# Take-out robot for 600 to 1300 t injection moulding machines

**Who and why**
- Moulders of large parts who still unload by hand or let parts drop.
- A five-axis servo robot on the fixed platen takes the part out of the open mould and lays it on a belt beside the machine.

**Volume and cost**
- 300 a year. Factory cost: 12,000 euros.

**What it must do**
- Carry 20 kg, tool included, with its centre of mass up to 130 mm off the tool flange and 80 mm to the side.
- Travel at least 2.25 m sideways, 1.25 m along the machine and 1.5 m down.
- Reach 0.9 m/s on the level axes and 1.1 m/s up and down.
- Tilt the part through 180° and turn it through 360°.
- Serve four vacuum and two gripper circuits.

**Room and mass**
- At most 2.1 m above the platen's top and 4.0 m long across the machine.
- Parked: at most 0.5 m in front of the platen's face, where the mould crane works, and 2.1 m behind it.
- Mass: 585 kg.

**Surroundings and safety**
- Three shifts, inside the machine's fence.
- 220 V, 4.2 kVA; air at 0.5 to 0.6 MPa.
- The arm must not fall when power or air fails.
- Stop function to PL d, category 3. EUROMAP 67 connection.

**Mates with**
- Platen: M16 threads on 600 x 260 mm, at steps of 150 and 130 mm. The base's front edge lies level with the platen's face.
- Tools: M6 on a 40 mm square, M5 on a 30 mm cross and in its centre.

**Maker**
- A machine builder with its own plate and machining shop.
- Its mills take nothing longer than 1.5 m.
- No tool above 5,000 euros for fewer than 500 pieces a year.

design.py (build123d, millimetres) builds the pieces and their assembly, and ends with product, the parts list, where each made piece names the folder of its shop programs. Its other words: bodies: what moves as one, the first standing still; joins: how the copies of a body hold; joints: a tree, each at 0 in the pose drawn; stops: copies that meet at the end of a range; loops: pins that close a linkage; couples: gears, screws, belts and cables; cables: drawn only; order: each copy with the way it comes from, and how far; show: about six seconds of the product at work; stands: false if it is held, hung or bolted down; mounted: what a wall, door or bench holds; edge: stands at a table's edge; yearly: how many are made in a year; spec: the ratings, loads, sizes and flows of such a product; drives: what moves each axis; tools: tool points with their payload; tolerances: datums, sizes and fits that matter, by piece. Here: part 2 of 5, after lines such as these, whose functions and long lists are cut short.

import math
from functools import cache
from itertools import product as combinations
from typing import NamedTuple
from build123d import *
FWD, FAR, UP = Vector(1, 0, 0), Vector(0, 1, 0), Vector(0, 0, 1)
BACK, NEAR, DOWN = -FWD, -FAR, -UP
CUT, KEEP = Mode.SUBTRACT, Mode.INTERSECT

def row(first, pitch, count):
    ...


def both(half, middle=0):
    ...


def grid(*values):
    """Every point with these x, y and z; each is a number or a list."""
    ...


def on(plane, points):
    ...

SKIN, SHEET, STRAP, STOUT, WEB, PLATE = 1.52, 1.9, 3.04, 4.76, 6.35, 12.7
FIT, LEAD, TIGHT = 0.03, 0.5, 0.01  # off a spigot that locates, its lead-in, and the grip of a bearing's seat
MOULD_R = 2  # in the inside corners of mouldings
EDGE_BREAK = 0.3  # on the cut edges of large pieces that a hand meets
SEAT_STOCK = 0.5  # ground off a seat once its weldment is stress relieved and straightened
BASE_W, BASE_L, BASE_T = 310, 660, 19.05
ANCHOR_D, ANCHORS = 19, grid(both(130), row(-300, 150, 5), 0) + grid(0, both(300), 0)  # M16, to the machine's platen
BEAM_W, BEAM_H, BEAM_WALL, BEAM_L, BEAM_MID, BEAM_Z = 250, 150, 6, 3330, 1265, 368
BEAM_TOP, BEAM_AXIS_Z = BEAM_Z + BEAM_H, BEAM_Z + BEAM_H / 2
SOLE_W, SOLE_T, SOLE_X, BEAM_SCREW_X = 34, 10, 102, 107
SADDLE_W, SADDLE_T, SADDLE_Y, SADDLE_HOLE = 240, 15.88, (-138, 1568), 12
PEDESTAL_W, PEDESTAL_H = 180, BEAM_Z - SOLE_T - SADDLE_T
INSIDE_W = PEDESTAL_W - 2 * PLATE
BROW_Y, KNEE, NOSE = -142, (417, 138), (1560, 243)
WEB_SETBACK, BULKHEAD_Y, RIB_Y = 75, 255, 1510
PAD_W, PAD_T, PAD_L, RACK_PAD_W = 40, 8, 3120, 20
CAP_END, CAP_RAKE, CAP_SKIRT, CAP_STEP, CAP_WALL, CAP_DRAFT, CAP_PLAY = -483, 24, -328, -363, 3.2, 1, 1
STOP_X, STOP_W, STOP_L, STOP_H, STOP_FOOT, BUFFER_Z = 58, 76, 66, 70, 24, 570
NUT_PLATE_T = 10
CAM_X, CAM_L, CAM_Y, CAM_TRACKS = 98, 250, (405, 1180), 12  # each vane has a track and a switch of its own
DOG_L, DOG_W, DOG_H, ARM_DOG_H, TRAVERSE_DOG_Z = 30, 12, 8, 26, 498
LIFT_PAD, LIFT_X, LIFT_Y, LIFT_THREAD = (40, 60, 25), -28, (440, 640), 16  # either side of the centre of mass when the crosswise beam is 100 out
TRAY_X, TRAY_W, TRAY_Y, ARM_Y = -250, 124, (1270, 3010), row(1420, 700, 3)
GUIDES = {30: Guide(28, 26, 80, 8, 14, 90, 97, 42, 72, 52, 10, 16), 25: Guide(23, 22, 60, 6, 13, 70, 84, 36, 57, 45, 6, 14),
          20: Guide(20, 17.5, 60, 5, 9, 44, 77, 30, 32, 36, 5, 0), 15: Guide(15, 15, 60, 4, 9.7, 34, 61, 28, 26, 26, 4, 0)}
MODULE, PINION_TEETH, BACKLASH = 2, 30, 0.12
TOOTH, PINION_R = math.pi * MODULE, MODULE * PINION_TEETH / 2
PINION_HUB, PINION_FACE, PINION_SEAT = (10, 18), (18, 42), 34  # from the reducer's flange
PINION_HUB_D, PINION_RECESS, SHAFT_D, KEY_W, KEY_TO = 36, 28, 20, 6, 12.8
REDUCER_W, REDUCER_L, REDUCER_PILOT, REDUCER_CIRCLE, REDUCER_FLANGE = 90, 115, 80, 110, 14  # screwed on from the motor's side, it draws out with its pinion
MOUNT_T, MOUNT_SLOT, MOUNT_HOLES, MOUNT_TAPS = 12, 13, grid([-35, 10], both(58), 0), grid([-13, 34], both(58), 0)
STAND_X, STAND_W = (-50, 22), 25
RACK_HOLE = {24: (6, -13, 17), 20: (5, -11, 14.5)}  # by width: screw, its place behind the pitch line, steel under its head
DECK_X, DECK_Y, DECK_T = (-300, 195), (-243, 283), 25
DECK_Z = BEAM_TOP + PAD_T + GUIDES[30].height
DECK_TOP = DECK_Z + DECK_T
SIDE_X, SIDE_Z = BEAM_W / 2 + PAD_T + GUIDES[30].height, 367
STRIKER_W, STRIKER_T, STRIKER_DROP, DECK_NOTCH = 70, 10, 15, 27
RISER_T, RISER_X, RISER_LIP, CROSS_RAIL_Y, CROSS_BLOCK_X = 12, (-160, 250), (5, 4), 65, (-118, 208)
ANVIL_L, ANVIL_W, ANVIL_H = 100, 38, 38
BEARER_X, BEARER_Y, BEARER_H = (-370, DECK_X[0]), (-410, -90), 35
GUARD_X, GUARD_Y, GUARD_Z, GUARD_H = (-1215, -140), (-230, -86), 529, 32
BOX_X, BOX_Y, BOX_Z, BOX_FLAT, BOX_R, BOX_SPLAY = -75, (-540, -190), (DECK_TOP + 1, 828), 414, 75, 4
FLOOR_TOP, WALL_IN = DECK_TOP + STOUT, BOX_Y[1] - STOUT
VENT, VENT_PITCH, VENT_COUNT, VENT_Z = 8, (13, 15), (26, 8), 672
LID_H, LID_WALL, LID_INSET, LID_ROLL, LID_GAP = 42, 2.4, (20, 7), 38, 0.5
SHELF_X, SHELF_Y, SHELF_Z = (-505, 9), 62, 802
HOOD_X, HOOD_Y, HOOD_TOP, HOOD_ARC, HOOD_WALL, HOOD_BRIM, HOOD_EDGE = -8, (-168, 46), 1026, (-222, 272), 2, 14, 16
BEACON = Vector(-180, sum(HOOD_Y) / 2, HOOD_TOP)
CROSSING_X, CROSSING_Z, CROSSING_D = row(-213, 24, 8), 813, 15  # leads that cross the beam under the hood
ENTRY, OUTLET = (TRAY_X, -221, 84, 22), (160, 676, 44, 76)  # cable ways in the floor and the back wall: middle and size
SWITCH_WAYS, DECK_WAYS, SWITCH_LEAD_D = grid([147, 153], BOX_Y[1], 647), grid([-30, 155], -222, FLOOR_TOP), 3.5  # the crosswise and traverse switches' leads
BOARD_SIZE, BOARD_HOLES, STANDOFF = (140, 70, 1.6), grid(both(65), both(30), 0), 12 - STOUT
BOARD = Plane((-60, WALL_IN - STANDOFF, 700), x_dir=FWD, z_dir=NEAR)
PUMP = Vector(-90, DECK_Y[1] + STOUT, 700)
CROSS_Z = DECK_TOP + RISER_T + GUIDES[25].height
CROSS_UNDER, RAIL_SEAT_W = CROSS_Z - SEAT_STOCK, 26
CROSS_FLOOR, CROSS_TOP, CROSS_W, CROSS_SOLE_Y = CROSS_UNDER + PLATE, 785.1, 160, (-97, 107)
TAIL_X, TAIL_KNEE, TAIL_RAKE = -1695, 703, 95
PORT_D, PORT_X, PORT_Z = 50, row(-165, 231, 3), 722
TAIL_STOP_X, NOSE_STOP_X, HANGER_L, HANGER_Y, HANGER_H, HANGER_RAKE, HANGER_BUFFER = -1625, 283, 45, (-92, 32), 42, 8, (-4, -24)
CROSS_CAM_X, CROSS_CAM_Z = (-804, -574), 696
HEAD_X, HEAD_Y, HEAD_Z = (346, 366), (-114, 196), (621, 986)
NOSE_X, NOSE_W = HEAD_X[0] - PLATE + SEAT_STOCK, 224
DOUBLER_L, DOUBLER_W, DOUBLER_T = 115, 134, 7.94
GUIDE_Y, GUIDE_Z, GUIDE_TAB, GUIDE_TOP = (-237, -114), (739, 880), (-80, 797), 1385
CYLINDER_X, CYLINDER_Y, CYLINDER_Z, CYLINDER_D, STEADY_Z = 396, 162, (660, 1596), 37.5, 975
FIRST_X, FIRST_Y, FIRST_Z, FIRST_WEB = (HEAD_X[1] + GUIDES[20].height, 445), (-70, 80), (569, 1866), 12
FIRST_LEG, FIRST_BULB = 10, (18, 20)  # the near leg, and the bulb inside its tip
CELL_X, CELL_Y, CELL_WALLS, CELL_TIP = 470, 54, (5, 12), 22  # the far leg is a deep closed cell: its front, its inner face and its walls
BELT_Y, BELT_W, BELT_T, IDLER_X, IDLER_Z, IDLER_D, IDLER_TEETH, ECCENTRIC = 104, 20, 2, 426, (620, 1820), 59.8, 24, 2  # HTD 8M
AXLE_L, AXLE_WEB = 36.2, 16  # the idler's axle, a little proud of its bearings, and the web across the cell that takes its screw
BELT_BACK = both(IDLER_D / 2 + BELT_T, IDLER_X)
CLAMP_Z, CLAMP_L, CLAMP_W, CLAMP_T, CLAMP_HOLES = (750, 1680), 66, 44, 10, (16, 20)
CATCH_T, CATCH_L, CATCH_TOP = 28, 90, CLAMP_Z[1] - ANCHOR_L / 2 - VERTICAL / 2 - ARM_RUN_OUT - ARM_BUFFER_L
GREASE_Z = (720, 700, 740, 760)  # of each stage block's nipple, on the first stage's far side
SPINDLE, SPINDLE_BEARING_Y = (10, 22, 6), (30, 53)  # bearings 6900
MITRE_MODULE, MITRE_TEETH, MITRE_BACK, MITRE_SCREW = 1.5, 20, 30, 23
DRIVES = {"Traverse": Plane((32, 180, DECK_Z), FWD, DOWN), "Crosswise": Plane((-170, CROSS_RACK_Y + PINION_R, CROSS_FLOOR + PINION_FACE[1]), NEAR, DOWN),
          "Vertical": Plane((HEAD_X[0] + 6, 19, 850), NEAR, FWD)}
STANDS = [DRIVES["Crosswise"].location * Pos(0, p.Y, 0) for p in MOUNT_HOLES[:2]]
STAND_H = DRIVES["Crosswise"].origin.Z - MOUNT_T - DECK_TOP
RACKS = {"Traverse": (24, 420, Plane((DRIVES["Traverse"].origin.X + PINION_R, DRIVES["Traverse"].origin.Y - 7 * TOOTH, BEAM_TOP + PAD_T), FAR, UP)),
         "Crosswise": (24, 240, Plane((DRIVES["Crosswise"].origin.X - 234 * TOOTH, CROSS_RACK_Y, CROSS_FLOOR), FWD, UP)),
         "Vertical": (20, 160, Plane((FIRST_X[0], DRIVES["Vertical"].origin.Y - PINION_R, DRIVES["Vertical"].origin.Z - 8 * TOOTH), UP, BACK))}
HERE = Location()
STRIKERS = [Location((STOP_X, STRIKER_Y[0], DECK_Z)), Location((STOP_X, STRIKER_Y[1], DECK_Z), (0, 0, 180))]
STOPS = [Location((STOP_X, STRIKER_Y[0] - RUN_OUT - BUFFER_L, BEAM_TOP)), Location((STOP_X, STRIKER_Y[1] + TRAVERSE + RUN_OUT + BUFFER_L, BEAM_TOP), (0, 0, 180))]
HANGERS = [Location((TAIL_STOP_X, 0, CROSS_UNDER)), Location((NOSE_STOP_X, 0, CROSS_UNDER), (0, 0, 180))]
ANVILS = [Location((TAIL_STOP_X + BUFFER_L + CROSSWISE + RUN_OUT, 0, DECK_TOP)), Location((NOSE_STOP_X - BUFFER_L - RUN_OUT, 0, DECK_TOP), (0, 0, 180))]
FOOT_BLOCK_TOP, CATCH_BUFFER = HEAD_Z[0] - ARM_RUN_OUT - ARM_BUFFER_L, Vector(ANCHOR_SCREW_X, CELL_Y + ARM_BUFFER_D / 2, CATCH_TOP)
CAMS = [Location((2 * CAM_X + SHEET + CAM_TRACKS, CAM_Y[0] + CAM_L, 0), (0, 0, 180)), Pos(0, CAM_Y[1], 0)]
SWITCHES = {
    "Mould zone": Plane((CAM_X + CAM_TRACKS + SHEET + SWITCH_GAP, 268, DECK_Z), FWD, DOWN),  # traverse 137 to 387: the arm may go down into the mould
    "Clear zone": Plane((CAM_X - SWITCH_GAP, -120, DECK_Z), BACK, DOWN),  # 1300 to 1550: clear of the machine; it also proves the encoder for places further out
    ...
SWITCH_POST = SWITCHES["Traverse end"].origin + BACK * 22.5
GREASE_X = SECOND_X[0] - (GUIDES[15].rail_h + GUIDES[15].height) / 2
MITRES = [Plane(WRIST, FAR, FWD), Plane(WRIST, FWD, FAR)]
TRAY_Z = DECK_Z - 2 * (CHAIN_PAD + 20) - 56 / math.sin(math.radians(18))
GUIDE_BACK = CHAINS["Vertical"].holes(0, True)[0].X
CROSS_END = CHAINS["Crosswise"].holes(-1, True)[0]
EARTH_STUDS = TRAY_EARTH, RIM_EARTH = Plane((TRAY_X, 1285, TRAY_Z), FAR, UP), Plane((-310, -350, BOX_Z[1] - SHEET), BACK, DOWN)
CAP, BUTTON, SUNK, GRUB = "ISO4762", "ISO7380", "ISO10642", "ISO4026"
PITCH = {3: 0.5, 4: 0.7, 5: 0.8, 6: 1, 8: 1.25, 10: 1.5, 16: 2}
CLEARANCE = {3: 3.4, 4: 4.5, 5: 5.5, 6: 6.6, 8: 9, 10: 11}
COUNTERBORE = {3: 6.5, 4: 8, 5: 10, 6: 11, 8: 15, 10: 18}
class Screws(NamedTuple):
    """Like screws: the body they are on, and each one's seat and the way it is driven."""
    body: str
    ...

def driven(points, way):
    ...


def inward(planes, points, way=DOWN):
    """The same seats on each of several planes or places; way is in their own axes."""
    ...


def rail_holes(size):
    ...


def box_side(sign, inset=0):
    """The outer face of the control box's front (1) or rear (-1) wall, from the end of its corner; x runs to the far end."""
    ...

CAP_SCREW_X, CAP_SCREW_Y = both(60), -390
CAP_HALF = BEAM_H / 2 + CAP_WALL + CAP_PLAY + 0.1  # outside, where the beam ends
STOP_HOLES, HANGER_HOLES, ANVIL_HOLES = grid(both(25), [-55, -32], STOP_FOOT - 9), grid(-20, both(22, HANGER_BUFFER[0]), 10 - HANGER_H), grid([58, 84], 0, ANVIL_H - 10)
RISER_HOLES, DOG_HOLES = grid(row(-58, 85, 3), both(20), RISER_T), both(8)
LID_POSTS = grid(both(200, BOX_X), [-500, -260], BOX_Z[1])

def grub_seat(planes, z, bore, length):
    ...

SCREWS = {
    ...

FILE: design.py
    "Spindle mitre set screw": Screws("spindle", GRUB, 4, 5, grub_seat(MITRES[1:], MITRE_SCREW, SPINDLE[0], 5)),
    **{f"{axis} pinion screw": Screws(f"{axis.lower()} pinion", BUTTON, 6, 16, inward([drive], [Vector(0, 0, PINION_SEAT + STRAP)])) for axis, drive in DRIVES.items()},
    **{f"{axis} hub screw": Screws(f"{axis.lower()} rotor", CAP, 5, 16, inward([drive], [Vector(14.5, 6, -98)], NEAR)) for axis, drive in DRIVES.items()},
}
# Dowels keep the axes square: each one's place in its joint, and the way into the piece that grips it
DOWEL_D, DOWEL_L, FLANGE_DOWEL_L, SLIP = 8, 20, 12, 0.02
DOWELS = {"Deck dowel": driven(grid((SIDE_X + DECK_X[1]) / 2, [-160, 200], DECK_Z), DOWN), "Riser dowel": driven(grid([-40, 140], both(CROSS_RAIL_Y), DECK_TOP), DOWN),
          "Head dowel": driven([Vector(HEAD_X[0], NOSE_W / 2 - 12, 693), Vector(HEAD_X[0], 12 - NOSE_W / 2, 731)], FWD)}


# ---------------------------------------------------------------- features, used inside BuildPart
def block(x, y, z, mode=Mode.ADD):
    """A box between pairs of limits."""
    with Locations((sum(x) / 2, sum(y) / 2, sum(z) / 2)):
        Box(abs(x[1] - x[0]), abs(y[1] - y[0]), abs(z[1] - z[0]), mode=mode)


def pins(seats, d, start, end, mode=Mode.ADD):
    """A cylinder on each (point, way), from start to end along the way."""
    with Locations(*(Plane(Vector(p) + way * (start + end) / 2, z_dir=way).location for p, way in seats)):
        Cylinder(d / 2, abs(end - start), mode=mode)


def holes(points, way, d, start, end):
    pins(driven(points, way), d, start, end, CUT)


def disc(d, start, end, mode=Mode.ADD):
    pins([(Vector(), UP)], d, start, end, mode)


def register(mouth, way, d, depth):
    """A bore that locates, with its lead-in."""
    holes([mouth], way, d, 0, depth)
    with Locations(Plane(mouth, z_dir=way).location):
        Cone(d / 2 + LEAD, d / 2, LEAD, align=(Align.CENTER, Align.CENTER, Align.MIN), mode=CUT)


def outline(corners):
    """A polygon through (u, v) or (u, v, corner radius)."""
    with BuildSketch() as shape:
        Polygon(*(c[:2] for c in corners), align=None)
        for u, v, radius in (c for c in corners if len(c) > 2 and c[2]):
            fillet(shape.vertices().sort_by_distance((u, v, 0))[0], radius)
    return shape.sketch


def oblong(u, v, radius=0):
    """The corners of a rectangle between pairs of limits."""
    return [(u[0], v[0], radius), (u[1], v[0], radius), (u[1], v[1], radius), (u[0], v[1], radius)]


def plate(plane, corners, thickness, mode=Mode.ADD):
    """An outline on a plane, extruded along the plane's normal."""
    extrude(plane * outline(corners), thickness, dir=plane.z_dir, mode=mode)


def slots(plane, points, length, width, thickness, angle=0):
    with BuildSketch(plane) as shape:
        with Locations(*((p.X, p.Y) for p in points)):
            SlotOverall(length, width, rotation=angle)
    extrude(shape.sketch, thickness, mode=CUT)


def turned(profile, mode=Mode.ADD):
    """A profile of (diameter, z), revolved about z."""
    revolve(Plane.XZ * outline([(d / 2, z) for d, z in profile]), Axis.Z, mode=mode)


def fold(plane, a, b, thickness, angle=90, leg=0, radius=None):
    """A bend on the edge a-b of a sheet, which lies to the right of it; + folds toward the plane's normal. Gives the flange's plane."""
    a, b = plane.from_local_coords(a), plane.from_local_coords(b)
    edge, radius = Plane(a, (b - a).normalized(), plane.z_dir), radius or thickness
    axis = Axis(a + plane.z_dir * (thickness + radius if angle > 0 else -radius), edge.x_dir * math.copysign(1, angle))
    revolve(Plane(a, edge.x_dir, -edge.y_dir) * outline(oblong((0, (b - a).length), (0, thickness))), axis, abs(angle))
    swing = Axis((0, 0, 0), axis.direction)
    flange = Plane(axis.position + (a - axis.position).rotate(swing, abs(angle)), edge.x_dir, plane.z_dir.rotate(swing, abs(angle)))
    if leg:
        plate(flange, oblong((0, (b - a).length), (0, leg)), thickness)
    return flange


def corners_of(solid):
    """The edges in which two faces meet at an angle."""
    sides = {}
    for face in solid.faces():
        for edge in face.edges():
            sides.setdefault(edge, []).append(face.normal_at(edge @ 0.5))
    return [edge for edge, normals in sides.items() if normals[0].get_angle(normals[-1]) > 10]


def cut_edges(blank, thickness, rims=False):
    """The edges along a sheet's outline, on both of its faces; with rims, those of its round holes too."""
    return [edge for edge in corners_of(blank) if abs(edge.length - thickness) > 0.01 and (rims or not edge.is_closed)]


def dressed(blank, thickness, where=lambda edge: True, rims=False):
    """A cut piece with its edges broken."""
    with BuildPart() as piece:
        add(blank)
        chamfer([edge for edge in cut_edges(piece.part, thickness, rims) if where(edge)], EDGE_BREAK)
    return piece.part


def seats_of(name, datum):
    """A set of screws, as seen from a piece that stands at datum."""
    datum = datum if isinstance(datum, Plane) else Plane(datum)
    return [(datum.to_local_coords(p), datum.to_local_coords(datum.origin + way)) for p, way in SCREWS[name].seats]


def clear(*names, sink=0, datum=HERE):
    """Clearance holes for sets of screws; sink is the depth of a counterbore, and countersunk heads get their cone."""
    for name in names:
        screws, seats = SCREWS[name], seats_of(name, datum)
        pins(seats, CLEARANCE[screws.d], -1, screws.length + 6, CUT)
        if sink:
            pins(seats, COUNTERBORE[screws.d], -sink, 0, CUT)
        if screws.kind == SUNK:
            with Locations(*(Plane(p, z_dir=way).location for p, way in seats)):
                Cone(1.12 * screws.d + 0.05, 0, 1.12 * screws.d + 0.05, align=(Align.CENTER, Align.CENTER, Align.MIN), mode=CUT)


def slotted(name, length, along, datum=HERE):
    """Slots for a set of screws, by which the piece is set."""
    screws = SCREWS[name]
    for p, way in seats_of(name, datum):
        slots(Plane(p, along, way), [Vector()], length, CLEARANCE[screws.d], screws.length)


def tap(*names, past=0, datum=HERE):
    """Tapped holes for sets of screws: blind, or through to past the tip."""
    for name in names:
        screws, seats = SCREWS[name], seats_of(name, datum)
        pitch = PITCH[screws.d]
        pins(seats, screws.d, -1, screws.length + (past or 2 * pitch), CUT)
        if not past:
            pins(seats, round(screws.d - pitch + 0.01, 1), 0, screws.length + 4.5 * pitch, CUT)


def ream(name, grips, depth=DECK_T):
    """Holes for a set of dowels, in the piece that grips them or in the one that slips on."""
    pins(DOWELS[name], DOWEL_D + (-TIGHT if grips else SLIP), 0, depth if grips else -depth, CUT)


def tap_buffer(seat, way, past=0):
    holes([seat], way, 8, 0, 14.5 + past)
    if not past:
        holes([seat], way, 6.8, 0, 18)


def level(z):
    return Plane.XY.offset(z)


def across(x):
    """The plane at x, with y and z as its axes."""
    return Plane.YZ.offset(x)


def facing(y):
    """The plane at y, with x and z as its axes; its normal points to the near end."""
    return Plane.XZ.offset(-y)


def flange_length(overall, thickness):
    """The flat of a flange that stands overall high, its bend included."""
    return overall - 2 * thickness


# ---------------------------------------------------------------- pedestal: a weldment of plate
def base_plate_blank():
    with BuildPart() as piece:
        plate(Plane.XY, oblong(both(BASE_W / 2), both(BASE_L / 2), 3), BASE_T)
        holes(ANCHORS, UP, ANCHOR_D, 0, BASE_T)
    return piece.part


def make_base_plate():
    return dressed(base_plate_blank(), BASE_T, rims=True)


def pedestal_cheek_blank():
    with BuildPart() as piece:
        plate(across(-PEDESTAL_W / 2), [(-BASE_L / 2, BASE_T), (BASE_L / 2, BASE_T), (*KNEE, 45), (*NOSE, 35), (NOSE[0], PEDESTAL_H), (BROW_Y, PEDESTAL_H)], PLATE)
        tap("Filter screw", past=4)
        holes(grid(-PEDESTAL_W / 2, [-169, -100], [78, 139]) + grid(-PEDESTAL_W / 2, [217, 245], 139), FWD, 4, 0, PLATE)  # M4, for name plates
    return piece.part


def make_pedestal_cheek():
    return dressed(pedestal_cheek_blank(), PLATE)


def strip_between_cheeks(a, b):
    """A plate as wide as the pedestal's inside, from a to b in (y, z); its thickness lies above and toward the near end."""
    a, b = Vector(0, *a), Vector(0, *b)
    plate(Plane(a, FWD, FWD.cross(b - a)), oblong(both(INSIDE_W / 2), (0, round((b - a).length))), WEB)


def make_pedestal_web():
    run = Vector(BROW_Y + BASE_L / 2, PEDESTAL_H - BASE_T).normalized()
    foot = Vector(WEB_SETBACK + WEB - BASE_L / 2, BASE_T)
    head = foot + run * math.floor((PEDESTAL_H - BASE_T - WEB * run.X) / run.Y)
    with BuildPart() as piece:
        strip_between_cheeks((foot.X, foot.Y), (head.X, head.Y))
    return piece.part


def make_pedestal_bulkhead():
    with BuildPart() as piece:
        plate(facing(BULKHEAD_Y), oblong(both(INSIDE_W / 2), (BASE_T, PEDESTAL_H)), WEB)
        holes([(0, BULKHEAD_Y, 260)], NEAR, 60, 0, WEB)
    return piece.part


def belly_z(y):
    return KNEE[1] + 16 + (y - KNEE[0]) * (NOSE[1] - KNEE[1]) / (NOSE[0] - KNEE[0])


def make_pedestal_belly():
    with BuildPart() as piece:
        strip_between_cheeks(*((y, belly_z(y)) for y in (BULKHEAD_Y + 1, RIB_Y - WEB - 1)))
    return piece.part


def make_pedestal_rib():
    with BuildPart() as piece:
        plate(facing(RIB_Y), oblong(both(INSIDE_W / 2), (PEDESTAL_H - 96, PEDESTAL_H)), WEB)
        holes([(0, RIB_Y, PEDESTAL_H - 44)], NEAR, 30, 0, WEB)
    return piece.part


def saddle_blank():
    """Its coarse holes take up the shrinkage of both weldments. It is too long to counterbore, so the screws' heads stand under it"""
    with BuildPart() as piece:
        plate(level(PEDESTAL_H), oblong(both(SADDLE_W / 2), SADDLE_Y, 3), SADDLE_T)
        pins(SCREWS["Beam screw"].seats, SADDLE_HOLE, 0, SADDLE_T, CUT)
    return piece.part


def make_saddle():
    return dressed(saddle_blank(), SADDLE_T)


# ---------------------------------------------------------------- traverse beam
def make_traverse_beam():
    with BuildPart() as piece:
        end = facing(BEAM_MID + BEAM_L / 2)
        plate(end, oblong(both(BEAM_W / 2), (BEAM_Z, BEAM_TOP), 2 * BEAM_WALL), BEAM_L)
        plate(end, oblong(both(BEAM_W / 2 - BEAM_WALL), (BEAM_Z + BEAM_WALL, BEAM_TOP - BEAM_WALL), BEAM_WALL), BEAM_L, CUT)
        for name in ("Beam screw", "Traverse rail screw", "Traverse rack screw"):  # room for the tips, under the pads
            pins(SCREWS[name].seats, CLEARANCE[SCREWS[name].d], 0, SCREWS[name].length + 9, CUT)
        holes(grid(LIFT_X, LIFT_Y, BEAM_TOP), DOWN, LIFT_THREAD + 2, 0, BEAM_WALL)
        clear("Stop screw")
        tap("End cap screw", "Cam screw", "Traverse dog screw", "Tray arm screw", "Beam earth screw", past=2)
    return piece.part


def make_beam_sole():
    with BuildPart() as piece:
        block(both(SOLE_W / 2, SOLE_X), SADDLE_Y, (BEAM_Z - SOLE_T, BEAM_Z))
        tap("Beam screw", past=3)
    return piece.part


def make_rail_pad():
    """The rail's seat, about the middle of its top face. The top rail is laid to a straight-edge, and the front one follows the carriage.

    The beam is too long to mill, so both seats are ground in one setting, with the beam on its pedestal
    """
    with BuildPart() as piece:
        block(both(PAD_L / 2), both(PAD_W / 2), (-PAD_T, 0))
        holes(rail_holes(30), DOWN, GUIDES[30].screw, 0, 30)
    return piece.part


def make_rack_pad():
    _, teeth, rack = RACKS["Traverse"]
    with BuildPart() as piece:
        block(both(RACK_PAD_W / 2, rack.origin.X - RACK_HOLE[24][1]), (rack.origin.Y, rack.origin.Y + round(teeth * TOOTH)), (BEAM_TOP, BEAM_TOP + PAD_T))
        tap("Traverse rack screw", past=2)
    return piece.part


def make_lifting_pad():
    """Takes an M16 eye bolt while the robot is hoisted"""
    with BuildPart() as piece:
        block(both(LIFT_PAD[0] / 2), both(LIFT_PAD[1] / 2), (0, LIFT_PAD[2]))
        disc(LIFT_THREAD, 0, LIFT_PAD[2], CUT)
    return piece.part


def cap_body(inset, past=0):
    """The end cap's skin, or with inset its inside: a drafted sleeve, and a raked, chamfered nose."""
    rake = math.degrees(math.atan2(CAP_RAKE, BEAM_H))
    sections = []
    for y, tilt, less in ((CAP_SKIRT + past, 0, (0, 0)), (CAP_END + 34 + inset / 2, rake, (0, 0)), (CAP_END + CAP_RAKE / 2 + inset, rake, (24, 5))):
        grown = (y - (BEAM_MID - BEAM_L / 2)) * math.tan(math.radians(CAP_DRAFT)) - inset
        half = (BEAM_W / 2 + CAP_HALF - BEAM_H / 2 + grown - less[0], (CAP_HALF + grown - less[1]) / math.cos(math.radians(tilt)))
        plane = Plane((0, y, BEAM_AXIS_Z), FWD, NEAR.rotate(Axis.X, tilt))
        sections.append(plane * outline(oblong(both(half[0]), both(half[1]), 15 - inset)))
    with BuildPart() as body:
        loft(sections, ruled=True)
        if inset:
            fillet(body.faces().sort_by(Axis.Y)[0].edges(), MOULD_R)
    return body.part


CAP_RIM = [(CAP_SKIRT - 0.5, 300), (CAP_SKIRT - 0.5, 484), (CAP_STEP, 500), (CAP_STEP, 590)]  # y, z


def cap_skin():
    """The cap's outside, with the sunk panel, its ribs and the name field."""
    face = Plane((0, CAP_END + CAP_RAKE / 2, BEAM_AXIS_Z), FWD, NEAR.rotate(Axis.X, math.degrees(math.atan2(CAP_RAKE, BEAM_H))))
    with BuildPart() as skin:
        add(cap_body(0))
        with BuildSketch(face.offset(-1.2)) as panel:
            RectangleRounded(178, 128, 8)
            RectangleRounded(146, 42, 6, mode=CUT)
            with Locations((0, 50), (0, -52)), GridLocations(30, 0, 5, 1):
                SlotOverall(44, 7, rotation=90, mode=CUT)
            RectangleRounded(138, 34, 3)
        extrude(panel.sketch, 3, dir=NEAR, mode=CUT)
    return skin.part


def cap_room():
    """The cap's inside. It clears the raw box section; pairs of ribs run round it and bear on the beam beside the screws"""
    with BuildPart() as room:
        add(cap_body(CAP_WALL, 2))
        for x in (middle + aside for middle in CAP_SCREW_X for aside in both(4.5)):
            plate(level(BEAM_AXIS_Z - BEAM_H), [(x - 1.5, CAP_END), (x + 1.5, CAP_END), (x + 0.6, CAP_SCREW_Y + 6), (x - 0.6, CAP_SCREW_Y + 6)], 2 * BEAM_H, CUT)
        add(cap_body(CAP_WALL + CAP_PLAY, 2))
    return room.part


def make_end_cap():
    with BuildPart() as piece:
        add(cap_skin())
        add(cap_room(), mode=CUT)
        plate(across(-BEAM_W), [*CAP_RIM, (0, 590), (0, 300)], 2 * BEAM_W, CUT)
        clear("End cap screw")
    return piece.part


def make_traverse_stop():
    """Foot, upright and rib; the origin lies under the middle of the face that carries the buffer."""
    with BuildPart() as piece:
        block(both(STOP_W / 2), (-STOP_L, 0), (0, STOP_FOOT))
        plate(Plane.XY, [(-STOP_W / 2, 0), (-STOP_W / 2, -20), (-11, -20, 8), (-11, 10 - STOP_L), (11, 10 - STOP_L), (11, -20, 8), (STOP_W / 2, -20), (STOP_W / 2, 0)], STOP_H)
        clear("Stop screw", sink=9, datum=STOPS[0])
        tap_buffer((0, 0, BUFFER_Z - BEAM_TOP), NEAR)
    return piece.part


def make_stop_nut_plate():
    """Lies inside the beam, under a stop"""
    with BuildPart() as piece:
        block(both(35), both(25, (STOP_HOLES[0].Y + STOP_HOLES[1].Y) / 2), (-BEAM_WALL - NUT_PLATE_T, -BEAM_WALL))
        tap("Stop screw", past=3, datum=STOPS[0])
    return piece.part


def make_traverse_cam():
    """A vane on two legs, for a zone switch; its slots set the gap."""
    height = DECK_Z - 3 - BEAM_TOP
    with BuildPart() as piece:
        vane = across(CAM_X)
        low, bar = BEAM_TOP + 2 * SHEET, BEAM_TOP + height - 20
        plate(vane, [(0, low), (20, low), (20, bar, 3), (CAM_L - 20, bar, 3), (CAM_L - 20, low), (CAM_L, low), (CAM_L, BEAM_TOP + height, 2), (0, BEAM_TOP + height, 2)], SHEET)
        for y in (0, CAM_L - 20):
            fold(vane, (y + 20, low), (y, low), SHEET, leg=15)
        slotted("Cam screw", 7, FWD, datum=CAMS[1])
    return piece.part


def dog(height):
    with BuildPart() as piece:
        block(both(DOG_L / 2), both(DOG_W / 2), (0, height))
        with Locations(*grid(DOG_HOLES, 0, height)):
            CounterSinkHole(CLEARANCE[4] / 2, 4.53, counter_sink_angle=90)
    return piece.part


def make_end_dog():
    return dog(DOG_H)


def make_arm_dog():
    return dog(ARM_DOG_H)


def channel(floor, u, v, thickness, height):
    """A floor between pairs of limits, with both edges along v folded up inside the limits of u."""
    u = (u[0] + 2 * thickness, u[1] - 2 * thickness)
    plate(floor, oblong(u, v), thickness)
    fold(floor, (u[0], v[0]), (u[0], v[1]), thickness, leg=flange_length(height, thickness))
    fold(floor, (u[1], v[1]), (u[1], v[0]), thickness, leg=flange_length(height, thickness))


def chain_tray_blank():
    with BuildPart() as piece:
        channel(level(TRAY_Z - SHEET), both(TRAY_W / 2 + 2 * SHEET, TRAY_X), TRAY_Y, SHEET, 32)
        clear("Tray screw", "Terminal box screw", "Traverse anchor screw")
        holes([TRAY_EARTH.origin], DOWN, 5, 0, SHEET)
    return piece.part


def make_chain_tray():
    return dressed(chain_tray_blank(), SHEET)


def make_tray_arm():
    with BuildPart() as piece:
        seat, heel = level(TRAY_Z - SHEET - STOUT), -BEAM_W / 2 - 2 * STOUT
        plate(seat, oblong((TRAY_X - TRAY_W / 2 - 4, heel), both(35)), STOUT)
        fold(seat, (heel, 35), (heel, -35), STOUT, leg=120)
        clear("Tray arm screw", "Terminal box screw", datum=Pos(0, ARM_Y[0], 0))
        tap("Tray screw", past=2, datum=Pos(0, ARM_Y[1], 0))
    return piece.part


# ---------------------------------------------------------------- carriage
def make_deck():
    drive = DRIVES["Traverse"].origin
    with BuildPart() as piece:
        plate(level(DECK_Z), oblong(DECK_X, DECK_Y, 3), DECK_T)
        for y in DECK_Y:  # for the strikers
            plate(level(DECK_Z), oblong(both(STRIKER_W / 2 + 9, STOP_X), both(DECK_NOTCH, y), 8), DECK_T, CUT)
        plate(level(DECK_Z), oblong(both(REDUCER_W / 2 + 5, drive.X), both(REDUCER_W / 2 + 2, drive.Y), 8), DECK_T, CUT)
        plate(level(DECK_Z), oblong(both(ENTRY[2] / 2, ENTRY[0]), both(ENTRY[3] / 2 + 3, ENTRY[1]), 10), DECK_T, CUT)
        chamfer(corners_of(piece.part), EDGE_BREAK)
        holes(DECK_WAYS, DOWN, CROSSING_D + 3, 0, STOUT + DECK_T)
        ream("Deck dowel", grips=False)
        ream("Riser dowel", grips=True)
        slotted("Traverse mount screw", MOUNT_SLOT, FWD)
        clear("Top block screw", "Deck screw", sink=11)
        tap("Tail block screw", "Crosswise mount screw", "Riser screw", "Anvil screw", "Guard screw", "Floor screw", past=20)
        tap("Traverse tow screw", "Crosswise anchor screw", "Traverse switch screw", "Switch post screw", "Striker screw", "Bearer screw", "Pump plate screw")
    return piece.part


def make_side_plate():
    with BuildPart() as piece:
        plate(across(SIDE_X), [(DECK_Y[0], SIDE_Z, 10), (DECK_Y[1], SIDE_Z, 10), (DECK_Y[1], DECK_Z), (DECK_Y[0], DECK_Z)], DECK_X[1] - SIDE_X)
        chamfer(corners_of(piece.part), EDGE_BREAK)
        clear("Front block screw", sink=11)
        tap("Deck screw")
        ream("Deck dowel", grips=True, depth=14)
        holes([((SIDE_X + DECK_X[1]) / 2, DECK_Y[0], 528)], FAR, 5.5, 0, 10)
    return piece.part


def make_striker():
    """Backed by the deck's edge, it takes a traverse buffer on its whole face"""
    with BuildPart() as piece:
        block(both(STRIKER_W / 2), (0, STRIKER_T), (-STRIKER_DROP, DECK_T - 2))
        clear("Striker screw", datum=STRIKERS[0])
    return piece.part


def make_switch_post():
    """Hangs behind the beam, and carries the traverse's end switch"""
    with BuildPart() as piece:
        block(both(12.5, SWITCH_POST.X), both(20, SWITCH_POST.Y), (SWITCH_POST.Z, DECK_Z))
        clear("Switch post screw")
        tap("Traverse switch screw")
    return piece.part


def make_drive_mount():
    """Carries a reducer. The pinion's mesh is set from above: by its own slots on the stands"""
    with BuildPart() as piece:
        plate(Plane.XY, oblong(both(53), both(70), 6), MOUNT_T)
        register(Vector(), UP, REDUCER_PILOT, MOUNT_T)
        slots(Plane.XY, MOUNT_HOLES, MOUNT_SLOT, CLEARANCE[8], MOUNT_T)
        tap("Traverse mount screw", "Traverse reducer screw", past=3, datum=DRIVES["Traverse"])
    return piece.part


def make_drive_stand():
    with BuildPart() as piece:
        block(STAND_X, both(STAND_W / 2), (MOUNT_T, MOUNT_T + STAND_H))
        holes([(p.X, 0, MOUNT_T) for p in MOUNT_HOLES[::2]], UP, CLEARANCE[8], 0, STAND_H)
        tap("Pinion guard screw", datum=STANDS[0])
    return piece.part


def make_pinion_guard():
    """Shuts the crosswise pinion in between its stands"""
    with BuildPart() as piece:
        plate(across(STAND_X[0] - SHEET), oblong(both(MOUNT_HOLES[1].Y + STAND_W / 2), both(STAND_H / 2 - 2, MOUNT_T + STAND_H / 2), 4), SHEET)
        clear("Pinion guard screw", datum=DRIVES["Crosswise"])
    return piece.part


def involute(radius, pitch_radius, teeth):
    """Half the angle that a tooth of 20 degrees takes up at radius."""
    base, unwound = pitch_radius * math.cos(math.radians(20)), lambda a: math.tan(a) - a
    return math.pi / 2 / teeth - BACKLASH / 2 / pitch_radius + unwound(math.radians(20)) - unwound(math.acos(min(1, base / radius)))


def make_pinion():
    """Module 2, 30 teeth, keyed; z counts from the reducer's flange"""
    tip, root = PINION_R + MODULE, PINION_R - 1.25 * MODULE
    polar = lambda r, a: (r * math.cos(a), r * math.sin(a))
    radii = (root + 0.7, PINION_R, tip)
    with BuildPart() as piece:
        with BuildSketch(level(PINION_FACE[0])):
            with BuildLine():
                for middle in row(0, 2 * math.pi / PINION_TEETH, PINION_TEETH):
                    step, foot = 2 * math.pi / PINION_TEETH, involute(root, PINION_R, PINION_TEETH) + 0.45 / root
                    for side in (-1, 1):
                        flank = [polar(r, middle + side * involute(r, PINION_R, PINION_TEETH)) for r in radii]
                        ThreePointArc(*flank)
                        Line(flank[0], polar(root, middle + side * foot))
                    Line(*(polar(tip, middle + side * involute(tip, PINION_R, PINION_TEETH)) for side in (-1, 1)))
                    Line(polar(root, middle + foot), polar(root, middle + step - foot))
            make_face()
        extrude(amount=PINION_FACE[1] - PINION_FACE[0])
        disc(PINION_HUB_D, *PINION_HUB)
        register(UP * PINION_HUB[0], UP, SHAFT_D, PINION_SEAT)
        disc(PINION_RECESS, PINION_SEAT, PINION_FACE[1], CUT)
        block((0, KEY_TO), both(KEY_W / 2), (0, PINION_SEAT), CUT)
    return piece.part


def make_washer(outside, bore, offset=0):
    with BuildPart() as piece:
        disc(outside, 0, STRAP)
        holes([(offset, 0, 0)], UP, bore, 0, STRAP)
    return piece.part


def make_pinion_washer():
    return make_washer(26, CLEARANCE[6])

def make_riser():
    """Lifts two crosswise blocks off the deck; its lip sets them in line."""
    here, half = Pos(0, -CROSS_RAIL_Y, DECK_TOP), GUIDES[25].block_w / 2
    with BuildPart() as piece:
        block(RISER_X, (-half, half + RISER_LIP[0]), (0, RISER_T + RISER_LIP[1]))
        block(RISER_X, both(half), (RISER_T, RISER_T + RISER_LIP[1]), CUT)
        holes([(p.X, 0, 0) for p, _ in DOWELS["Riser dowel"][::2]], UP, DOWEL_D + SLIP, 0, RISER_T)
        clear("Riser screw", "Tail block screw", datum=here)
        tap("Nose block screw", past=2, datum=here)
        tap("Switch plate screw", datum=here)
    return piece.part


def make_anvil():
    """What the crosswise buffers strike"""
    with BuildPart() as piece:
        block((0, ANVIL_L), both(ANVIL_W / 2), (0, ANVIL_H))
        clear("Anvil screw", sink=10, datum=ANVILS[1])
        tap("Anvil switch screw", datum=ANVILS[1])
    return piece.part


def make_bearer():
    with BuildPart() as piece:
        block(BEARER_X, BEARER_Y, (DECK_TOP - BEARER_H, DECK_TOP))
        chamfer(corners_of(piece.part), EDGE_BREAK)
        clear("Bearer screw")
        tap("Floor screw", "Guard screw")
    return piece.part


def guard_tray_blank():
    """The long tray under the tail and its chain."""
    with BuildPart() as piece:
        channel(Plane((0, 0, GUARD_Z), FAR, UP), GUARD_Y, (-GUARD_X[1], -GUARD_X[0]), STRAP, GUARD_H)
        block(both(ENTRY[2] / 2, ENTRY[0]), (GUARD_Y[1] - 4, GUARD_Y[1]), (GUARD_Z + 9, DECK_Z), CUT)  # cable way
        block((BEARER_X[0] - 2, BEARER_X[1] + 2), GUARD_Y, (DECK_TOP - BEARER_H - 2, DECK_Z), CUT)
        clear("Guard screw")
    return piece.part


def make_guard_tray():
    return dressed(guard_tray_blank(), STRAP)


def make_post(length, outside=14, bore=7):
    with BuildPart() as piece:
        disc(outside, 0, length)
        disc(bore, 0, length, CUT)
    return piece.part


def make_short_guard_post():
    return make_post(DECK_TOP - BEARER_H - GUARD_Z - STRAP)


def make_long_guard_post():
    return make_post(DECK_Z - GUARD_Z - STRAP)


def make_switch_plate():
    switch = SWITCHES["Crosswise zone"].origin
    with BuildPart() as piece:
        plate(facing(switch.Y), oblong(both(25, switch.X), (DECK_TOP + 0.5, switch.Z - 8), 3), STRAP)
        clear("Switch plate screw")
        tap("Crosswise switch screw", past=2)
    return piece.part


def make_pump_plate():
    with BuildPart() as piece:
        plate(facing(PUMP.Y), oblong(both(42, PUMP.X), (DECK_Z + 2, PUMP.Z + 25), 5), STOUT)
        clear("Pump plate screw", "Pump screw")
    return piece.part


# ---------------------------------------------------------------- control box and hood
def box_edge(sign, inset, y):
    """The point of a side of the box's plan, inset from the outside, at y."""
    side = box_side(sign, inset)
    p = side.origin + side.x_dir * ((y - side.origin.Y) / side.x_dir.Y)
    return p.X, p.Y


def box_plan(vent_inset, side_inset, far, far_radius=0):
    near = BOX_Y[0] + vent_inset
    return [(*box_edge(-1, side_inset, near), BOX_R - side_inset), (*box_edge(1, side_inset, near), BOX_R - side_inset),
            (*box_edge(1, side_inset, far), far_radius), (*box_edge(-1, side_inset, far), far_radius)]


def make_box_floor(edge_break=EDGE_BREAK):
    """Floor, back wall and the three lips that take the cover."""
    inset, heel, floor = SKIN + 2 * STOUT, BOX_Y[1] - 2 * STOUT, level(DECK_TOP)
    lip, half = flange_length(22, STOUT), box_edge(1, inset, heel)[0] - BOX_X
    height = flange_length(BOX_Z[1] - SHEET - DECK_TOP, STOUT)
    with BuildPart() as back:
        plate(Plane.XY, [(0, 0), (2 * half, 0), (2 * half, height, 3), (0, height, 3)], STOUT)
        if edge_break:
            chamfer([edge for edge in cut_edges(back.part, STOUT) if edge.center().Y > STOUT], edge_break)
    with BuildPart() as piece:
        plate(floor, box_plan(inset, inset, heel), STOUT)
        fold(floor, (BOX_X + 190, BOX_Y[0] + inset), (BOX_X - 190, BOX_Y[0] + inset), STOUT, leg=lip)
        fold(floor, box_edge(1, inset, -260), box_edge(1, inset, -450), STOUT, leg=lip)
        fold(floor, box_edge(-1, inset, -450), box_edge(-1, inset, -260), STOUT, leg=lip)
        if edge_break:
            chamfer([edge for edge in cut_edges(piece.part, STOUT) if edge.bounding_box().max.Z > FLOOR_TOP + edge_break], edge_break)
        with Locations(fold(floor, (BOX_X - half, heel), (BOX_X + half, heel), STOUT)):
            add(back.part)
        plate(floor, oblong(both(ENTRY[2] / 2, ENTRY[0]), both(ENTRY[3] / 2, ENTRY[1]), 10), STOUT, CUT)
        plate(facing(BOX_Y[1]), oblong(both(OUTLET[2] / 2, OUTLET[0]), both(OUTLET[3] / 2, OUTLET[1]), 10), STOUT, CUT)
        holes(grid(CROSSING_X, BOX_Y[1], CROSSING_Z), NEAR, CROSSING_D, 0, STOUT)
        holes(DECK_WAYS, DOWN, CROSSING_D, 0, STOUT)
        holes(on(BOARD.offset(-STANDOFF), BOARD_HOLES), FAR, 4.2, 0, STOUT)
        clear("Floor screw", "Shelf screw")
        tap("Wall screw", "Drive unit screw", "Module screw", "Earth screw", past=2)
    return piece.part


def box_wall_blank():
    """The wall without its vent."""
    height, face = BOX_Z[1] - BOX_Z[0], Plane((BOX_X, BOX_Y[0], BOX_Z[0]), BACK, FAR)
    length = round((BOX_Y[1] - box_side(1).origin.Y) / box_side(1).x_dir.Y)
    with BuildPart() as piece:
        plate(face, oblong(both(BOX_FLAT / 2), (0, height)), SKIN)
        rear = fold(face, (BOX_FLAT / 2, height), (BOX_FLAT / 2, 0), SKIN, 90 - BOX_SPLAY, radius=BOX_R - SKIN)
        plate(rear, [(0, 0), (height, 0), (height, length), (0, length, 28)], SKIN)
        front = fold(face, (-BOX_FLAT / 2, 0), (-BOX_FLAT / 2, height), SKIN, 90 - BOX_SPLAY, radius=BOX_R - SKIN)
        plate(front, [(0, 0), (height, 0), (height, length, 28), (0, length)], SKIN)
        clear("Wall screw", "Fan screw")
    return piece.part


def vented(wall, edge_break=0):
    """The wall with its field of square holes; edge_break is taken off their outer rims."""
    with BuildPart() as hole:
        Box(VENT, VENT, 4 * SKIN)
        if edge_break:
            extrude(level(-edge_break) * outline(oblong(both(VENT / 2), both(VENT / 2))), 2 * edge_break, taper=-45)
    with BuildPart() as piece:
        add(wall)
        with Locations(facing(BOX_Y[0])), Locations((BOX_X, VENT_Z)), GridLocations(*VENT_PITCH, *VENT_COUNT):
            add(hole.part, mode=CUT)
    return piece.part


def make_box_wall():
    return vented(dressed(box_wall_blank(), SKIN), EDGE_BREAK)


def make_box_rim():
    """Welded into the top of the wall; the lid stands on it."""
    plan, neck = box_plan(SKIN, SKIN, BOX_Y[1] - 30), box_plan(SKIN, LID_INSET[1], BOX_Y[1])
    with BuildPart() as piece:
        top = level(BOX_Z[1] - SHEET)
        plate(top, [*plan[:3], box_edge(1, LID_INSET[1], BOX_Y[1] - 30), *neck[2:], box_edge(-1, LID_INSET[1], BOX_Y[1] - 30), plan[3]], SHEET)
        plate(top, oblong(both(185, BOX_X), (-485, -220), 20), SHEET, CUT)
        holes([RIM_EARTH.origin], UP, 5, 0, SHEET)
    return piece.part


def lid_body(inset, skirt=0):
    """The lid's skin, or with inset its inside: a drafted band that rolls down at the far edge. A skirt runs on below the rim."""
    foot, top, draft = BOX_Z[1] - skirt, BOX_Z[1] + LID_H - inset, math.tan(math.radians(3))
    less = inset - skirt * draft
    far = BOX_Y[1] - less
    with BuildPart() as body:
        extrude(level(foot) * outline(box_plan(LID_INSET[0] + less, LID_INSET[1] + less, far + 10)), LID_H + skirt, dir=UP, taper=3)
        plate(across(BOX_X - 400), [(BOX_Y[0], foot), (far, foot), (far - (top - foot) * draft, top, LID_ROLL - inset), (BOX_Y[0], top)], 800, KEEP)
        fillet(body.edges().group_by(Axis.Z)[-1].sort_by(Axis.Y)[0], 6 - inset)  # runs on round the whole crown
    return body.part


def make_box_lid():
    with BuildPart() as piece:
        add(lid_body(0, -LID_GAP))
        add(lid_body(LID_WALL), mode=CUT)
        clear("Lid screw")
    return piece.part


def make_lid_post():
    with BuildPart() as piece:
        disc(10, 0, LID_H - LID_WALL)
        tap("Lid screw", datum=Pos(LID_POSTS[0]))
    return piece.part


def hood_shelf_blank():
    """Reaches from the box's back wall over the crosswise beam"""
    top, heel = level(SHELF_Z - STOUT), BOX_Y[1] + 2 * STOUT
    with BuildPart() as piece:
        plate(top, oblong(SHELF_X, (heel, SHELF_Y), 4), STOUT)
        fold(top, (-20, heel), (-360, heel), STOUT, -90, leg=30)
        tap("Shelf screw", "Hood screw", "Regulator screw", past=2)
    return piece.part


def make_hood_shelf():
    return dressed(hood_shelf_blank(), STOUT, lambda edge: edge.bounding_box().min.Z > SHELF_Z - STOUT - EDGE_BREAK)


def hood_body(inset, brim=HOOD_BRIM):
    """The hood's skin, or with inset its inside: an arc at the rear, a flat top, drafted sides."""
    top, radius = HOOD_TOP - inset, HOOD_ARC[1] - inset
    lean = (top - SHELF_Z) * math.tan(math.radians(3))
    front, sides = HOOD_X - inset, (HOOD_Y[0] + inset, HOOD_Y[1] - inset)
    heel = HOOD_ARC[0] - math.sqrt(radius ** 2 - (SHELF_Z - top + radius) ** 2)
    with BuildPart() as body:
        with BuildSketch(facing(sides[1])):
            with BuildLine():
                Polyline((heel, SHELF_Z), (front, SHELF_Z), (front - lean, top), (HOOD_ARC[0], top))
                RadiusArc((heel, SHELF_Z), (HOOD_ARC[0], top), radius)
            make_face()
        extrude(amount=sides[1] - sides[0], dir=NEAR)
        plate(across(heel - 10), [(sides[0], SHELF_Z), (sides[1], SHELF_Z), (sides[1] - lean, top), (sides[0] + lean, top)], 600, KEEP)
        tangent = lambda e: abs(e.center().X - HOOD_ARC[0]) < 0.1
        fillet([e for e in body.edges() if e.center().Z > SHELF_Z + 1 and not tangent(e)], HOOD_EDGE - inset)
        # an arch in the brim spans the leads, so that the hood lifts off them
        left, right, crown = CROSSING_X[0] - 12 + inset, CROSSING_X[-1] + 12 - inset, CROSSING_Z + 12 - inset
        plate(facing(HOOD_Y[1] + brim), [(left - 3, SHELF_Z), (right + 3, SHELF_Z), (right, crown, 8 - inset), (left, crown, 8 - inset)], HOOD_Y[1] - HOOD_Y[0] + 2 * brim)
    return body.part


def make_hood():
    skin = hood_body(0)
    with BuildPart() as piece:
        add(skin)
        block((round(skin.bounding_box().min.X) - HOOD_BRIM, HOOD_X + HOOD_BRIM), (HOOD_Y[0] - HOOD_BRIM, HOOD_Y[1] + HOOD_BRIM), (SHELF_Z, SHELF_Z + HOOD_WALL))
        add(hood_body(HOOD_WALL), mode=CUT)
        clear("Hood screw", "Beacon screw")
        holes([BEACON], DOWN, 12, -1, 5)
    return piece.part


# ---------------------------------------------------------------- crosswise beam: a bent channel welded on a sole
def make_crosswise_sole(edge_break=EDGE_BREAK):
    """The rails settle in their blocks, and each screw is pulled tight as it runs clear of the carriage.

    The beam is too long to mill, so their seats are ground after welding
    """
    with BuildPart() as piece:
        plate(level(CROSS_UNDER), oblong((TAIL_X, NOSE_X), CROSS_SOLE_Y), PLATE)
        tap("Crosswise rack screw", past=2)
        if edge_break:
            chamfer(corners_of(piece.part), edge_break)
        for y in both(CROSS_RAIL_Y):
            block((TAIL_X, NOSE_X), both(RAIL_SEAT_W / 2, y), (CROSS_UNDER, CROSS_Z), CUT)
            if edge_break:  # grinding takes the break off the seat's tail end
                plate(facing(y + RAIL_SEAT_W / 2), [(TAIL_X, CROSS_Z), (TAIL_X + edge_break, CROSS_Z), (TAIL_X, CROSS_Z + edge_break)], RAIL_SEAT_W, CUT)
        tap("Crosswise rail screw", "Hanger screw", past=2)
        tap("Crosswise dog screw", past=6)
    return piece.part


def crosswise_channel_blank():
    top, half, depth = level(CROSS_TOP - STRAP), CROSS_W / 2 - 2 * STRAP, flange_length(CROSS_TOP - CROSS_FLOOR, STRAP)
    brow, knee = TAIL_X + TAIL_RAKE, depth - (TAIL_KNEE - CROSS_FLOOR)
    length = NOSE_X - brow
    with BuildPart() as piece:
        plate(top, oblong((brow, NOSE_X), both(half)), STRAP)
        far = fold(top, (brow, half), (NOSE_X, half), STRAP, -90)
        plate(far, [(0, 0), (length, 0), (length, depth), (-TAIL_RAKE, depth), (-TAIL_RAKE, knee)], STRAP)
        near = fold(top, (NOSE_X, -half), (brow, -half), STRAP, -90)
        plate(near, [(0, 0), (length, 0), (length + TAIL_RAKE, knee), (length + TAIL_RAKE, depth), (0, depth)], STRAP)
        holes(grid(PORT_X, -CROSS_W / 2, PORT_Z), FAR, PORT_D, 0, CROSS_W)
        tap("Crosswise cam screw", past=2)
    return piece.part


def make_crosswise_channel():
    return dressed(crosswise_channel_blank(), STRAP)


def make_tail_plate():
    """Closes the raked tail, between the channel's sides."""
    rise = CROSS_TOP - 2 * STRAP - TAIL_KNEE
    back, half = across(TAIL_X + 1), CROSS_W / 2 - STRAP
    with BuildPart() as piece:
        plate(back, oblong(both(half), (CROSS_FLOOR, TAIL_KNEE - 3)), STRAP)
        fold(back, (-half, TAIL_KNEE - 3), (half, TAIL_KNEE - 3), STRAP, round(math.degrees(math.atan2(TAIL_RAKE, rise))), leg=116)
    return piece.part


def make_nose_plate():
    """Its face is ground square to the rails' seats, and sets the arm plumb."""
    with BuildPart() as piece:
        plate(across(NOSE_X), oblong(both(NOSE_W / 2), (CROSS_Z, CROSS_TOP + DOUBLER_T + 5), 3), PLATE - SEAT_STOCK)
        clear("Head screw")
        ream("Head dowel", grips=False)
        holes([(NOSE_X, p.Y, p.Z) for p, _ in SCREWS["Head clamp screw"].seats if p.Y < NOSE_W / 2], FWD, 11, 0, PLATE)  # ways to the belt clamp's screws
    return piece.part


def make_nose_doubler():
    """Spreads the nose plate's pull into the channel's top."""
    with BuildPart() as piece:
        plate(level(CROSS_TOP), oblong((NOSE_X - DOUBLER_L, NOSE_X), both(DOUBLER_W / 2), 3), DOUBLER_T)
    return piece.part


def make_stop_hanger():
    """Hangs under the sole and carries a buffer; the origin lies in its top, on the buffer's face."""
    with BuildPart() as piece:
        plate(facing(HANGER_Y[1]), [(0, 0), (-HANGER_L, 0), (HANGER_RAKE - HANGER_L, -HANGER_H), (0, -HANGER_H)], HANGER_Y[1] - HANGER_Y[0])
        clear("Hanger screw", sink=10, datum=HANGERS[0])
        tap_buffer((0, *HANGER_BUFFER), BACK)
    return piece.part


def make_crosswise_cam():
    """Passes over the crosswise switch; its slots set the gap."""
    vane, heel = level(CROSS_CAM_Z), -CROSS_W / 2 - 2 * SHEET
    with BuildPart() as piece:
        plate(vane, oblong(CROSS_CAM_X, (CROSS_SOLE_Y[0], heel)), SHEET)
        fold(vane, (CROSS_CAM_X[0], heel), (CROSS_CAM_X[1], heel), SHEET, leg=16)
        slotted("Crosswise cam screw", 7, UP)
    return piece.part


def make_tow_plate():
    with BuildPart() as piece:
        plate(level(CROSS_TOP), oblong(both(14, CROSS_END.X), (-170, -30), 4), STRAP)
        clear("Crosswise tow screw")
    return piece.part


# ---------------------------------------------------------------- head
def make_head_plate():
    drive = DRIVES["Vertical"]
    with BuildPart() as piece:
        plate(across(HEAD_X[0]), oblong(HEAD_Y, HEAD_Z, 4), HEAD_X[1] - HEAD_X[0])
        chamfer(corners_of(piece.part), EDGE_BREAK)
        plate(drive, oblong(both(REDUCER_W / 2 + 2), both(REDUCER_W / 2 + 2), 7), HEAD_X[0] - drive.origin.X, CUT)
        register(drive.origin, FWD, REDUCER_PILOT, 20)
        clear("Head block screw", "Head clamp screw", sink=11)
        tap("Head screw", "Vertical reducer screw", "Chain guide screw", "Cylinder foot screw", past=12)
        tap("Head switch screw")
        ream("Head dowel", grips=True)
        holes([(sum(HEAD_X) / 2, HEAD_Y[0], 693)], FAR, 5.5, 0, 8)
    return piece.part


def chain_guide_blank():
    """Holds the vertical chain's fixed end, and backs its standing run."""
    side = Plane((HEAD_X[1], GUIDE_Y[0] + SHEET, GUIDE_Z[0]), UP, NEAR)
    height, depth = GUIDE_Z[1] - GUIDE_Z[0], HEAD_X[1] - GUIDE_BACK - SHEET
    slant, top = 40, GUIDE_TOP - GUIDE_Z[0]
    with BuildPart() as piece:
        plate(side, [(0, 0), (height, 0), (height, depth - 20, 3), (top, depth - 20, 8), (top, depth), (slant, depth), (slant, depth - SHEET), (0, SHEET)], SHEET)
        back = fold(side, (slant, depth), (top, depth), SHEET, -90)
        plate(back, [(0, 0), (top - slant, 0), (top - slant, 112, 8), (0, 112, 3)], SHEET)
        clear("Vertical anchor screw")
    return piece.part


def make_chain_guide():
    return dressed(chain_guide_blank(), SHEET, rims=True)


def guide_front_blank():
    """Closes the chain guide's foot to a channel, and holds it on the head. The channel is too deep for the brake, so this side is welded on"""
    with BuildPart() as piece:
        plate(across(HEAD_X[1]), [(GUIDE_Y[0], GUIDE_Z[0]), (GUIDE_Y[1], GUIDE_Z[0], 3), (GUIDE_Y[1], GUIDE_TAB[1], 3), (*GUIDE_TAB, 5), (GUIDE_TAB[0], GUIDE_Z[1], 5),
                                  (GUIDE_Y[0], GUIDE_Z[1])], STRAP)
        slotted("Chain guide screw", 16, UP)
        holes(grid(HEAD_X[1], [-217, -132], [756, 776]) + grid(HEAD_X[1], [-186, -163], 756), FWD, 3.4, 0, STRAP)  # for cable ties
    return piece.part


def make_guide_front():
    return dressed(guide_front_blank(), STRAP, rims=True)


def make_belt_spacer():
    with BuildPart() as piece:
        block((HEAD_X[1], BELT_BACK[0]), both(CLAMP_W / 2, BELT_Y), both(CLAMP_L / 2, CLAMP_Z[0]))
        clear("Head clamp screw")
    return piece.part


def cylinder_angle(z, bore):
    seat, heel, (near, far) = level(z - STRAP), HEAD_X[1] + 2 * STRAP, both(32, CYLINDER_Y)
    with BuildPart() as piece:
        plate(seat, [(heel, near), (CYLINDER_X + 27, near, 12), (CYLINDER_X + 27, far, 12), (heel, far)], STRAP)
        fold(seat, (heel, near), (heel, far), STRAP, -90, leg=31)
        holes([(CYLINDER_X, CYLINDER_Y, z)], DOWN, bore, 0, STRAP)
        clear("Cylinder foot screw")
    return piece.part


def make_cylinder_foot():
    return cylinder_angle(CYLINDER_Z[0], 24.5)


def make_cylinder_steady():
    return cylinder_angle(STEADY_Z, CYLINDER_D + 0.5)


# ---------------------------------------------------------------- first stage
WEB_X, BULB_X = FIRST_X[0] + FIRST_WEB, FIRST_X[1] - FIRST_BULB[0]
FIRST_SECTION = [(FIRST_X[0], FIRST_Y[0], 2), (FIRST_X[1], FIRST_Y[0], 2), (FIRST_X[1], FIRST_Y[0] + FIRST_BULB[1], 2), (BULB_X, FIRST_Y[0] + FIRST_BULB[1], 2),
                 (BULB_X, FIRST_Y[0] + FIRST_LEG, 3), (WEB_X, FIRST_Y[0] + FIRST_LEG, 3), (WEB_X, CELL_Y, 3), (CELL_X, CELL_Y, 2), (CELL_X, FIRST_Y[1], 2), (FIRST_X[0], FIRST_Y[1], 2)]
AXLE_WEB_X = both(AXLE_WEB / 2, IDLER_X + ECCENTRIC)
FIRST_HOLLOWS = [oblong(x, (CELL_Y + CELL_WALLS[0], FIRST_Y[1] - CELL_WALLS[1]), 1) for x in ((WEB_X, AXLE_WEB_X[0]), (AXLE_WEB_X[1], CELL_X - CELL_TIP))]


def make_first_stage():
    length, nipples = FIRST_Z[1] - FIRST_Z[0], grid(GREASE_X, FIRST_Y[1], GREASE_Z)
    with BuildPart() as piece:
        plate(level(FIRST_Z[0]), FIRST_SECTION, length)
        for hollow in FIRST_HOLLOWS:
            plate(level(FIRST_Z[0]), hollow, length, CUT)
        tap("First rail screw", "Vertical rack screw", past=3)
        tap("Axle screw", past=6)
        tap("Arm dog screw", past=4)
        tap("Foot plate screw", "Crown plate screw", "Flag screw", "Catch screw")
        clear("Stage block screw", sink=5)
        holes(nipples, NEAR, 6, 0, CELL_WALLS[1])
        holes(nipples, NEAR, 5, 0, FIRST_Y[1] - CELL_Y)  # the tap's drill runs on, and makes the way for the tube
    return piece.part


def make_catch_block():
    """Its buffer meets the belt anchor at the end of the telescope's run-out, and keeps the second stage in its blocks without the belt"""
    with BuildPart() as piece:
        block((CELL_X, CELL_X + CATCH_T), (CELL_Y, FIRST_Y[1]), (CATCH_TOP - CATCH_L, CATCH_TOP))
        clear("Catch screw")
        tap_buffer(CATCH_BUFFER, DOWN)
    return piece.part
